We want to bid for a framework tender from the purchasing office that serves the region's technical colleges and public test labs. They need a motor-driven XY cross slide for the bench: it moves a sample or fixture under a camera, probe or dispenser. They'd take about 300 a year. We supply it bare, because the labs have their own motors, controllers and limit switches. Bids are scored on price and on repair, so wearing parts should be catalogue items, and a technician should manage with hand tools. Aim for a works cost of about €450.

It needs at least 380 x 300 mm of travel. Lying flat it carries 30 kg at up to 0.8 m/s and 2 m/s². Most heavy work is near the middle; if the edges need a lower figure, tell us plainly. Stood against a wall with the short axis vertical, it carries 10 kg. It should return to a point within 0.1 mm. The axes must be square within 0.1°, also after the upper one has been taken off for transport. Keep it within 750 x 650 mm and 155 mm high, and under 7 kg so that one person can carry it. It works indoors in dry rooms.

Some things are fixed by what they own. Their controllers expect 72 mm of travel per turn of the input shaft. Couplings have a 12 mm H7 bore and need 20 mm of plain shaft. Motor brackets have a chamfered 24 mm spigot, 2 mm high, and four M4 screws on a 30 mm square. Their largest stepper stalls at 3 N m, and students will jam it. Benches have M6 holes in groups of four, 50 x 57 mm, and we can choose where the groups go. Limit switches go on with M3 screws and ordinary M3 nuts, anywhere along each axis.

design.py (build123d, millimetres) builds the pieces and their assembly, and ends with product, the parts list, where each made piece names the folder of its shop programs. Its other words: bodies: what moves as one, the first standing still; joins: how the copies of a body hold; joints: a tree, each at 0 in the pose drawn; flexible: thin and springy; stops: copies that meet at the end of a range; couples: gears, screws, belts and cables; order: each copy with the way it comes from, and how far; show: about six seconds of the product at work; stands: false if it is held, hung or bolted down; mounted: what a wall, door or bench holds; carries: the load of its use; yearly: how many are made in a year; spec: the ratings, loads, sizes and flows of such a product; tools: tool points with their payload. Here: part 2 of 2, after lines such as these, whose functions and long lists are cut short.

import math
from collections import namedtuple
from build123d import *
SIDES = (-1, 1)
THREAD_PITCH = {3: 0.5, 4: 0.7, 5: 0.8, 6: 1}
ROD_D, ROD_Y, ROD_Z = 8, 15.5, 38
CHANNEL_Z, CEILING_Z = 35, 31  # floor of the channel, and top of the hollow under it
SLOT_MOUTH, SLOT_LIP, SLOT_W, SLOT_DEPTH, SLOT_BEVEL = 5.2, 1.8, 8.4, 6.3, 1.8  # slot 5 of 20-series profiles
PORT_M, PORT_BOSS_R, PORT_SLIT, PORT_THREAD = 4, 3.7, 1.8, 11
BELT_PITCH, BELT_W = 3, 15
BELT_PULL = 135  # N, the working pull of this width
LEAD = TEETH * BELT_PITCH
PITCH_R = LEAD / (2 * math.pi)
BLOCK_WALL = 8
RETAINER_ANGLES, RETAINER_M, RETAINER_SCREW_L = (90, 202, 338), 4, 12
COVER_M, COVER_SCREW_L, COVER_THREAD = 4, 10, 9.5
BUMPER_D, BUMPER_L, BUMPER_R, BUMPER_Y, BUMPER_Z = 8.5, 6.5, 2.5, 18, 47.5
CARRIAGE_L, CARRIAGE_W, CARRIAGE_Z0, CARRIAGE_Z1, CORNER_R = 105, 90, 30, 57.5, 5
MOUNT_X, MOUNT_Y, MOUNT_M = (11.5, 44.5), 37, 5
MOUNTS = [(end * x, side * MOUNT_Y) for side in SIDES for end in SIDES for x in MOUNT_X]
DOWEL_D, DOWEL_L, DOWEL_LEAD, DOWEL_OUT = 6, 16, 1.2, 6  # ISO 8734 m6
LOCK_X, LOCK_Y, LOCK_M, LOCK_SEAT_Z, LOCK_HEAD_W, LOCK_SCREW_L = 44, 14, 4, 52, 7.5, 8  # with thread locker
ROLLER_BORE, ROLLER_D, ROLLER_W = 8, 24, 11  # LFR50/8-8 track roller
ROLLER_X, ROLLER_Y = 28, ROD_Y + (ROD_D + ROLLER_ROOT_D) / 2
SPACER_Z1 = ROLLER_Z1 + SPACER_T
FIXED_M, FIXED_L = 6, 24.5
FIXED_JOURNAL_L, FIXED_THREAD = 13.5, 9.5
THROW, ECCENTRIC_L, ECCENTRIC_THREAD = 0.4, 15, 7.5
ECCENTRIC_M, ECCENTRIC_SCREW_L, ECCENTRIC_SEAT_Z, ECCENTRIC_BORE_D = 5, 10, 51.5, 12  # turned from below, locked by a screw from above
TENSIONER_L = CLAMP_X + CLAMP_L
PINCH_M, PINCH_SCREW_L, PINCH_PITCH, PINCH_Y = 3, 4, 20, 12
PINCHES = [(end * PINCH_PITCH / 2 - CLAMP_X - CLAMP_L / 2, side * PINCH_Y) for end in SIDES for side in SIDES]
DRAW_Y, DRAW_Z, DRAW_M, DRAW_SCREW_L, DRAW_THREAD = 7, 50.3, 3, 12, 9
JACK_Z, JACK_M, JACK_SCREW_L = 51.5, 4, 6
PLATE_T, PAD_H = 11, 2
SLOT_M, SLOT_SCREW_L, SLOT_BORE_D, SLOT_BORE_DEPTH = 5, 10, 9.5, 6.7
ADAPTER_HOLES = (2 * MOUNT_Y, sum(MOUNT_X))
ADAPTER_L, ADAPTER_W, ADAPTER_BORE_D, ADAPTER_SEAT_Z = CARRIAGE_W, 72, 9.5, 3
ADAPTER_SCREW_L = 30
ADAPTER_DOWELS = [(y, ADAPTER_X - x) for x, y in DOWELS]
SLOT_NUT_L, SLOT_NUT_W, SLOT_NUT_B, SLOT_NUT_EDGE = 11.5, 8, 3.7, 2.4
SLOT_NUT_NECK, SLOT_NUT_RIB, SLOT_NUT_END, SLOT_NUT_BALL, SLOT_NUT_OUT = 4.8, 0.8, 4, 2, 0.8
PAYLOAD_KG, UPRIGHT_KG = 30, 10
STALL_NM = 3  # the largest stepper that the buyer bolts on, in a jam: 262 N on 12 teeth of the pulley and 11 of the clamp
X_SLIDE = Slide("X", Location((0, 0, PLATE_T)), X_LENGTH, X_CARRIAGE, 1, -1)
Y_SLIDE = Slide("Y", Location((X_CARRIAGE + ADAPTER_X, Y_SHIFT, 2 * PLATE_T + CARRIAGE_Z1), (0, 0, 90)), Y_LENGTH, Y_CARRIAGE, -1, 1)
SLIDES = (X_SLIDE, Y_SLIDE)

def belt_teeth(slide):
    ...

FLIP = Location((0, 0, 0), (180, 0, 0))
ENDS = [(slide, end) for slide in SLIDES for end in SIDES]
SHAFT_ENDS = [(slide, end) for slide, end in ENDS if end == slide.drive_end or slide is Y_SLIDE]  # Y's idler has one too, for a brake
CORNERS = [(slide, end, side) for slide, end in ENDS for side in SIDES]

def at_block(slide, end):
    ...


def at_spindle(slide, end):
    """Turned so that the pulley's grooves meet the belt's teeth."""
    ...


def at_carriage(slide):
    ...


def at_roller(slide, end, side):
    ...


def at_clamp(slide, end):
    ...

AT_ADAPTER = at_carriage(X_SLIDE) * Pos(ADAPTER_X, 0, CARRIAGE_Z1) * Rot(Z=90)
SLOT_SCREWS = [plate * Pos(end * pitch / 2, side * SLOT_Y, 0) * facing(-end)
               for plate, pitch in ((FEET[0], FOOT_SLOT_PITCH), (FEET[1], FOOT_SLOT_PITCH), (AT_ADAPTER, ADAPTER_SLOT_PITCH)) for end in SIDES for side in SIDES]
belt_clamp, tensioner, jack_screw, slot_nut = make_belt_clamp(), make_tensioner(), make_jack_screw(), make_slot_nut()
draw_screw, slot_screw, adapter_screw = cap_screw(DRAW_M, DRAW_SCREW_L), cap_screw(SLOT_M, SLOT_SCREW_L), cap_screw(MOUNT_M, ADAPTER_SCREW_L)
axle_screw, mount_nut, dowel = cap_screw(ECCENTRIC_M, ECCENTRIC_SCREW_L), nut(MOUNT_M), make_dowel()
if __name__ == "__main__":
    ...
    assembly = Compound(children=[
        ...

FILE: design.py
        *[AT_ADAPTER * Pos(*p, -DOWEL_OUT) * dowel for p in ADAPTER_DOWELS],  # Dowel
        *[AT_ADAPTER * Pos(end * ADAPTER_HOLES[0] / 2, side * ADAPTER_HOLES[1] / 2, ADAPTER_SEAT_Z) * adapter_screw for end in SIDES for side in SIDES],  # Adapter screw
        *[place * Pos(Z=PLATE_T + SLOT_LIP) * FLIP * slot_nut for place in SLOT_SCREWS],  # Slot nut
        *[place * Pos(Z=SLOT_BORE_DEPTH) * FLIP * slot_screw for place in SLOT_SCREWS],  # Slot screw
    ])


# The product

def made(name, material, finish, **more):
    return {name: {"folder": name.lower().replace(" ", "_"), "material": material, "finish": finish, **more}}


def cap(m, length, finish="stainless steel"):
    return {"bought": f"ISO4762 M{m}x{length}", "finish": finish}


def thread(male, m, start, end):
    return {"male": male, "d": m, "pitch": THREAD_PITCH[m], "from": list(start), "to": list(end)}


def copies(piece, index, each=1):
    """The index-th set of that many copies."""
    return [f"{piece}-{index * each + k + 1}" for k in range(each)]


def point(place):
    return list(place.position)


def way(place, *vector):
    """A vector of that frame, in the product's."""
    return [round(v, 6) for v in (place * Pos(*vector)).position - place.position]


def travel(slide):
    """From bumper to bumper."""
    return [end * (slide.length / 2 - BUMPER_L - CARRIAGE_L / 2) - slide.carriage for end in SIDES]


def put(names, place=None, *move):
    """A step of assembly; move leads from the seat outward, in that frame."""
    if place is None:
        return {"put": names}
    return {"put": names, "from": way(place, *Vector(*move).normalized()), "travel": Vector(*move).length}


def spindle_parts(i, e):
    shaft_copies = copies("Drive shaft", SHAFT_ENDS.index(ENDS[e])) if ENDS[e] in SHAFT_ENDS else copies("Idler shaft", i)
    return [*shaft_copies, *copies("Key", e), *copies("Pulley", e),
            *copies("Pulley flange", e, 2), *copies("Bearing inner ring", e, 2)]


def spindle_name(slide, end):
    return f"{slide.name} {'shaft' if end == slide.drive_end else 'idler'}"


def rail_parts(i):
    name = SLIDES[i].name
    each = {"Left block": 1, "Right block": 1, "Block screw": 8, "Bumper": 4, "End cover": 2, "Cover screw": 8, "Bearing retainer": 4, "Retainer screw": 12, "Bearing outer ring": 4}
    return [f"{name} profile-1", f"{name} belt-1", *copies(f"{name} rod", 0, 2), *[c for piece, n in each.items() for c in copies(piece, i, n)]]


def carriage_parts(i):
    each = {"Carriage": 1, "Mounting nut": 8, "Roller inner ring": 4, "Roller spacer": 4, "Fixed axle": 2, "Eccentric axle": 2, "Axle screw": 2,
            "Belt clamp": 2, "Tensioner": 2, "Clamp screw": 8, "Tension screw": 4, "Jack screw": 2, "Lock screw": 4}
    return [c for piece, n in each.items() for c in copies(piece, i, n)]


def plate_parts(k):
    return [*copies("Slot nut", k, 4), *copies("Slot screw", k, 4)]


def carriage_steps(i):
    """The axle screws are left finger-tight until the carriage is on its rods."""
    frame = SLIDES[i].frame
    steps = [put(copies("Carriage", i)), put(copies("Mounting nut", i, 8), frame, 0, 0, -15), put(copies("Roller spacer", i, 4), frame, 0, 0, -25)]
    for c, (slide, end, side) in enumerate(CORNERS):
        if slide is SLIDES[i]:
            steps.append({"put": copies("Roller", c) + copies("Roller inner ring", c), "path": [way(frame, 0, -side * ROLLER_Y, 0), way(frame, 0, 0, -25)]})
    return steps + [put(copies("Fixed axle", i, 2), frame, 0, 0, -30), put(copies("Eccentric axle", i, 2), frame, 0, 0, -25), put(copies("Axle screw", i, 2), frame, 0, 0, 20)]


def spindle_steps(i, e):
    axis = at_spindle(*ENDS[e])
    shaft_copy, key_copy, pulley_copy = spindle_parts(i, e)[:3]
    steps = [put([shaft_copy]), put([key_copy], axis, 8, 0, 0), put([pulley_copy], axis, 0, 0, -60)]
    for k, side in enumerate(SIDES):
        steps += [put(copies("Pulley flange", 2 * e + k), axis, 0, 0, 45 * side),
                  put(copies("Bearing inner ring", 2 * e + k) + copies("Bearing outer ring", 2 * e + k), axis, 0, 0, 45 * side)]
    return steps


def rail_steps(i, plates):
    """Profile and rods, on their feet or adapter; the lips are rolled once the rods are in."""
    slide = SLIDES[i]
    steps = [put([f"{slide.name} profile-1"]), put(copies(f"{slide.name} rod", 0, 2), slide.frame, slide.length + 10, 0, 0)]
    for k, plate, end in plates:
        steps += [put(copies("Slot nut", k, 4), slide.frame, end * (slide.length + CARRIAGE_L) / 2, 0, 0),
                  put([plate], slide.frame, 0, 0, -10), put(copies("Slot screw", k, 4), slide.frame, 0, 0, -15)]
    return steps


def slide_steps(i):
    """Carriage, blocks, spindles, belt and covers, onto a rail."""
    slide = SLIDES[i]
    name, frame = slide.name, slide.frame
    # On the rods, each eccentric is turned from below until the play is gone, and held while its screw is tightened from above
    steps = [put([f"@{name} carriage"], frame, slide.length / 2 + CARRIAGE_L, 0, 0)]
    for e, end in enumerate(SIDES, 2 * i):
        place = at_block(slide, end)
        steps += [put(copies("Left block" if end < 0 else "Right block", i), place, 10, 0, 0), put(copies("Block screw", e, 4), place, 60, 0, 0),
                  put(copies("Bumper", e, 2), place, -10, 0, 0), put([f"@{spindle_name(slide, end)}"], frame, 0, 50 * slide.shaft_side, 0)]
        for c, side in enumerate(SIDES, 2 * e):
            steps += [put(copies("Bearing retainer", c), place, 0, 35 * side, 0), put(copies("Retainer screw", c, 3), place, 0, 20 * side, 0)]
    # Each end of the belt is screwed tight between clamp and tensioner outside the carriage, and goes in with them; here the belt is in place first
    steps.append({"put": [f"{name} belt-1"], "in_place": "threaded"})
    for e, end in enumerate(SIDES, 2 * i):
        place = at_clamp(slide, end)
        steps += [{"put": [f"@clamp {e + 1}"], "path": [way(place, TENSIONER_L + 5, 0, 0), way(place, 0, 0, 25)]}, put(copies("Tension screw", e, 2), place, 20, 0, 0),
                  put(copies("Jack screw", e), place, 10, 0, 0), put(copies("Lock screw", e, 2), place, 0, 0, 15)]
    for e, end in enumerate(SIDES, 2 * i):
        steps += [put(copies("End cover", e), at_block(slide, end), 10, 0, 0), put(copies("Cover screw", e, 4), at_block(slide, end), 15, 0, 0)]
    return steps


def clamp_steps(e):
    place = at_clamp(*ENDS[e])
    return [put(copies("Belt clamp", e)), put(copies("Tensioner", e), place, 0, 0, 15), put(copies("Clamp screw", e, len(PINCHES)), place, 0, 0, 15)]


RAIL_BODY = ("base", "X carriage")
BLACK_ALUMINIUM = ("aluminium 6061-T6", "#26262b anodised aluminium")
AXLE_STEEL = ("alloy steel 42CrMo4", "zinc steel")
ROLLER = "track roller bearing LFR50/8-8, 8 x 24 x 11, double row angular contact, sealed, groove for 8 mm rod"

product = {
    "name": "XY cross slide, 45 mm belt modules",
    "yearly": 300,
    "pieces": {
        **made("X profile", "aluminium 6063-T6", "#b9b39c anodised aluminium", set=True),
        **made("Y profile", "aluminium 6063-T6", "#b9b39c anodised aluminium", set=True),
        **made("X rod", "hardened shaft steel", "chrome"),
        **made("Y rod", "hardened shaft steel", "chrome"),
        **made("Left block", *BLACK_ALUMINIUM),
        **made("Right block", *BLACK_ALUMINIUM),
        **made("End cover", *BLACK_ALUMINIUM),
        **made("Carriage", *BLACK_ALUMINIUM, threads=[thread(False, FIXED_M, (end * ROLLER_X, ROLLER_Y, SPACER_Z1), (end * ROLLER_X, ROLLER_Y, CARRIAGE_Z1)) for end in SIDES]),
        **made("Adapter plate", *BLACK_ALUMINIUM),
        **made("Foot", *BLACK_ALUMINIUM),
        **made("Bearing retainer", "aluminium A380", "#26262b paint"),
        **made("Bumper", "TPU", "#8fe03c plastic"),
        **made("Drive shaft", "steel C45", "steel"),
        **made("Idler shaft", "steel C45", "steel"),
        **made("Pulley", "aluminium 6061-T6", "aluminium"),
        **made("Pulley flange", "aluminium 6061-T6", "aluminium"),
        **made("Fixed axle", *AXLE_STEEL, threads=[thread(True, FIXED_M, (0, 0, FIXED_THREAD - FIXED_L), (0, 0, -FIXED_L))]),
        **made("Eccentric axle", *AXLE_STEEL, threads=[thread(False, ECCENTRIC_M, (0, 0, -ECCENTRIC_L), (0, 0, ECCENTRIC_THREAD - ECCENTRIC_L))]),
        **made("Roller spacer", "stainless steel 303", "stainless steel"),
        **made("Belt clamp", "free-cutting steel 11SMnPb30", "blackened steel"),
        **made("Tensioner", "free-cutting steel 11SMnPb30", "blackened steel"),
        **{f"{s.name} belt": {"bought": f"timing belt HTD 3M, {BELT_W} wide, open, {belt_teeth(s) * BELT_PITCH} long, polyurethane with steel cords",
                              "material": "TPU", "finish": "black rubber", "grams": round(0.045 * belt_teeth(s) * BELT_PITCH), "flexible": True} for s in SLIDES},
        "Bearing inner ring": {"bought": "BEARING 6001"},
        "Bearing outer ring": {"bought": "BEARING 6001"},
        "Roller": {"bought": ROLLER, "material": "bearing steel 100Cr6", "finish": "steel", "grams": 20},
        "Roller inner ring": {"bought": ROLLER, "material": "bearing steel 100Cr6", "finish": "steel", "grams": 5},
        "Key": {"bought": "parallel key DIN6885 A 4 x 4 x 16, steel C45", "material": "steel C45", "finish": "steel", "grams": 1.9},
        "Block screw": cap(PORT_M, 2 * BLOCK_WALL),
        "Cover screw": cap(COVER_M, COVER_SCREW_L),
        "Lock screw": cap(LOCK_M, LOCK_SCREW_L),
        "Tension screw": cap(DRAW_M, DRAW_SCREW_L),
        "Axle screw": cap(ECCENTRIC_M, ECCENTRIC_SCREW_L),
        "Slot screw": cap(SLOT_M, SLOT_SCREW_L),
        "Adapter screw": cap(MOUNT_M, ADAPTER_SCREW_L, "blackened steel"),
        "Retainer screw": {"bought": f"countersunk socket screw DIN 7991 M{RETAINER_M}x{RETAINER_SCREW_L}", "material": "stainless steel 304", "finish": "stainless steel", "grams": 1.3,
                           "threads": [thread(True, RETAINER_M, (0, 0, -2.3), (0, 0, -RETAINER_SCREW_L))]},
        "Clamp screw": {"bought": f"countersunk hexalobular socket screw ISO 14581 M{PINCH_M}x{PINCH_SCREW_L}", "material": "stainless steel 304", "finish": "stainless steel", "grams": 0.3,
                        "threads": [thread(True, PINCH_M, (0, 0, -1.65), (0, 0, -PINCH_SCREW_L))]},
        "Jack screw": {"bought": f"ISO4026 M{JACK_M}x{JACK_SCREW_L}", "finish": "stainless steel"},
        "Mounting nut": {"bought": f"ISO4032 M{MOUNT_M}"},
        "Dowel": {"bought": f"hardened dowel pin {DOWEL_D} m6 x {DOWEL_L}, steel, ISO 8734", "material": "hardened steel, 60 HRC", "finish": "ground steel", "grams": 3.55},
        "Slot nut": {"bought": "T-slot nut for profile, slot 5, M5, drop-in with ball, steel", "material": "mild steel", "finish": "zinc steel", "grams": 2.2,
                     "threads": [thread(False, SLOT_M, (0, 0, SLOT_NUT_RIB), (0, 0, -SLOT_NUT_B))]},
    },
    "bodies": {
        "base": [*rail_parts(0), *copies("Foot", 0, 2), *plate_parts(0), *plate_parts(1)],
        "X carriage": [*carriage_parts(0), "Adapter plate-1", *copies("Dowel", 0, 2), *copies("Adapter screw", 0, 4), *plate_parts(2), *rail_parts(1)],
        "Y carriage": carriage_parts(1),
        **{spindle_name(s, end): spindle_parts(e // 2, e) for e, (s, end) in enumerate(ENDS)},
        **{f"roller {c + 1}": copies("Roller", c) for c in range(len(CORNERS))},
    },
    "joins": [
        *[[r, f"{s.name} profile-1", "crimp"] for s in SLIDES for r in copies(f"{s.name} rod", 0, 2)],
        *[[b, *copies("Left block" if end < 0 else "Right block", e // 2), "press"] for e, (s, end) in enumerate(ENDS) for b in copies("Bumper", e, 2)],
        *[[r, spindle_parts(e // 2, e)[0], "press"] for e in range(len(ENDS)) for r in copies("Bearing inner ring", e, 2)],
        *[[r, *copies("Carriage", i), "press"] for i in range(len(SLIDES)) for r in copies("Roller spacer", i, 4)],
        *[[d, "Adapter plate-1", "press"] for d in copies("Dowel", 0, 2)],
        *[[n, *copies("Carriage", i), "glue"] for i in range(len(SLIDES)) for n in copies("Mounting nut", i, len(MOUNTS))],
    ],
    "joints": [
        *[{"name": s.name, "type": "slide", "on": RAIL_BODY[i], "moves": f"{s.name} carriage", "at": point(at_carriage(s) * Pos(Z=ROD_Z)), "axis": way(s.frame, 1, 0, 0), "range": travel(s)}
          for i, s in enumerate(SLIDES)],
        *[{"name": spindle_name(s, end), "type": "hinge", "on": RAIL_BODY[e // 2], "moves": spindle_name(s, end), "at": point(at_spindle(s, end)), "axis": way(s.frame, 0, 1, 0),
           **({"range": [t * 360 / LEAD for t in travel(s)]} if end == s.drive_end else {})} for e, (s, end) in enumerate(ENDS)],
        *[{"name": f"roller {c + 1}", "type": "hinge", "on": f"{s.name} carriage", "moves": f"roller {c + 1}", "at": point(at_roller(s, end, side) * Pos(Z=ROLLER_W / 2)), "axis": [0, 0, 1]}
          for c, (s, end, side) in enumerate(CORNERS)],
    ],
    "stops": [{"joint": s.name, "at": travel(s)[e % 2], "between": [*copies("Carriage", e // 2), copies("Bumper", e, 2)[0]]} for e, (s, end) in enumerate(ENDS)],
    "couples": [
        # One end of the open belt runs from its clamp to the drive pulley, the other from its clamp to the idler
        *[{"follows": s.name, "drive": f"{s.name} shaft", "ratio": LEAD / 360, "between": [f"Belt clamp-{e + 1}", f"Pulley-{e + 1}"], "belt": f"{s.name} belt-1"}
          for e, (s, end) in enumerate(ENDS) if end == s.drive_end],
        *[{"follows": f"{s.name} idler", "drive": s.name, "ratio": 360 / LEAD, "between": [f"Pulley-{e + 1}", f"Belt clamp-{e + 1}"], "belt": f"{s.name} belt-1"}
          for e, (s, end) in enumerate(ENDS) if end != s.drive_end],
        *[{"follows": f"roller {c + 1}", "drive": s.name, "between": [f"Roller-{c + 1}", f"{s.name} rod-{c % 2 + 1}"], "friction": True} for c, (s, end, side) in enumerate(CORNERS)],
    ],
    "order": [
        *[{"group": f"{s.name} carriage", "steps": carriage_steps(i)} for i, s in enumerate(SLIDES)],
        *[{"group": spindle_name(s, end), "steps": spindle_steps(e // 2, e)} for e, (s, end) in enumerate(ENDS)],
        *[{"group": f"clamp {e + 1}", "steps": clamp_steps(e)} for e in range(len(ENDS))],
        {"group": "adapter", "steps": [put(["Adapter plate-1"]), put(copies("Dowel", 0, 2), AT_ADAPTER, 0, 0, 25)]},
        {"group": "Y rail", "steps": rail_steps(1, [(2, "@adapter", 1)])},
        *rail_steps(0, [(0, "Foot-1", -1), (1, "Foot-2", 1)]),
        *slide_steps(0),
        put(["@Y rail"], X_SLIDE.frame, 0, 0, 30),
        put(copies("Adapter screw", 0, 4), X_SLIDE.frame, 0, 0, 40),
        *slide_steps(1),
    ],
    "show": [{"move": {"X shaft": x * 360 / LEAD, "Y shaft": y * 360 / LEAD}, "seconds": seconds}
             for x, y, seconds in ((-170, -140, 1), (220, -140, 1.3), (220, 150, 1.1), (-170, 150, 1.3), (0, 0, 1.2))],
    "tools": [{"on": "Carriage-2", "at": point(at_carriage(Y_SLIDE) * Pos(Z=CARRIAGE_Z1)), "payload_kg": PAYLOAD_KG}],
    "carries": [{"on": ["Carriage-2"], "newtons": round(PAYLOAD_KG * 9.81)}],
    "stands": False,
    "mounted": ["Foot-1", "Foot-2"],
    "spec": {
        "grams": 5900,
        # No motor is fitted: rated is the most that the belt lets the buyer's motor give
        "work": [{"drive": f"{s.name} shaft", "by": "motor", "out": s.name, "travel": travel(s)[1] - travel(s)[0], "newtons": round(UPRIGHT_KG * 9.81), "rated": round(BELT_PULL * PITCH_R)} for s in SLIDES],
        "loads": [*[{"joint": f"{s.name} shaft", "newton_metres": STALL_NM} for s in SLIDES],
                  # The payload at the far end of Y
                  {"on": "Y profile-1", "newtons": round(PAYLOAD_KG * 9.81), "way": [0, 0, -1], "at": point(at_carriage(Y_SLIDE) * Pos(travel(Y_SLIDE)[1], 0, CHANNEL_Z))}],
    },
}
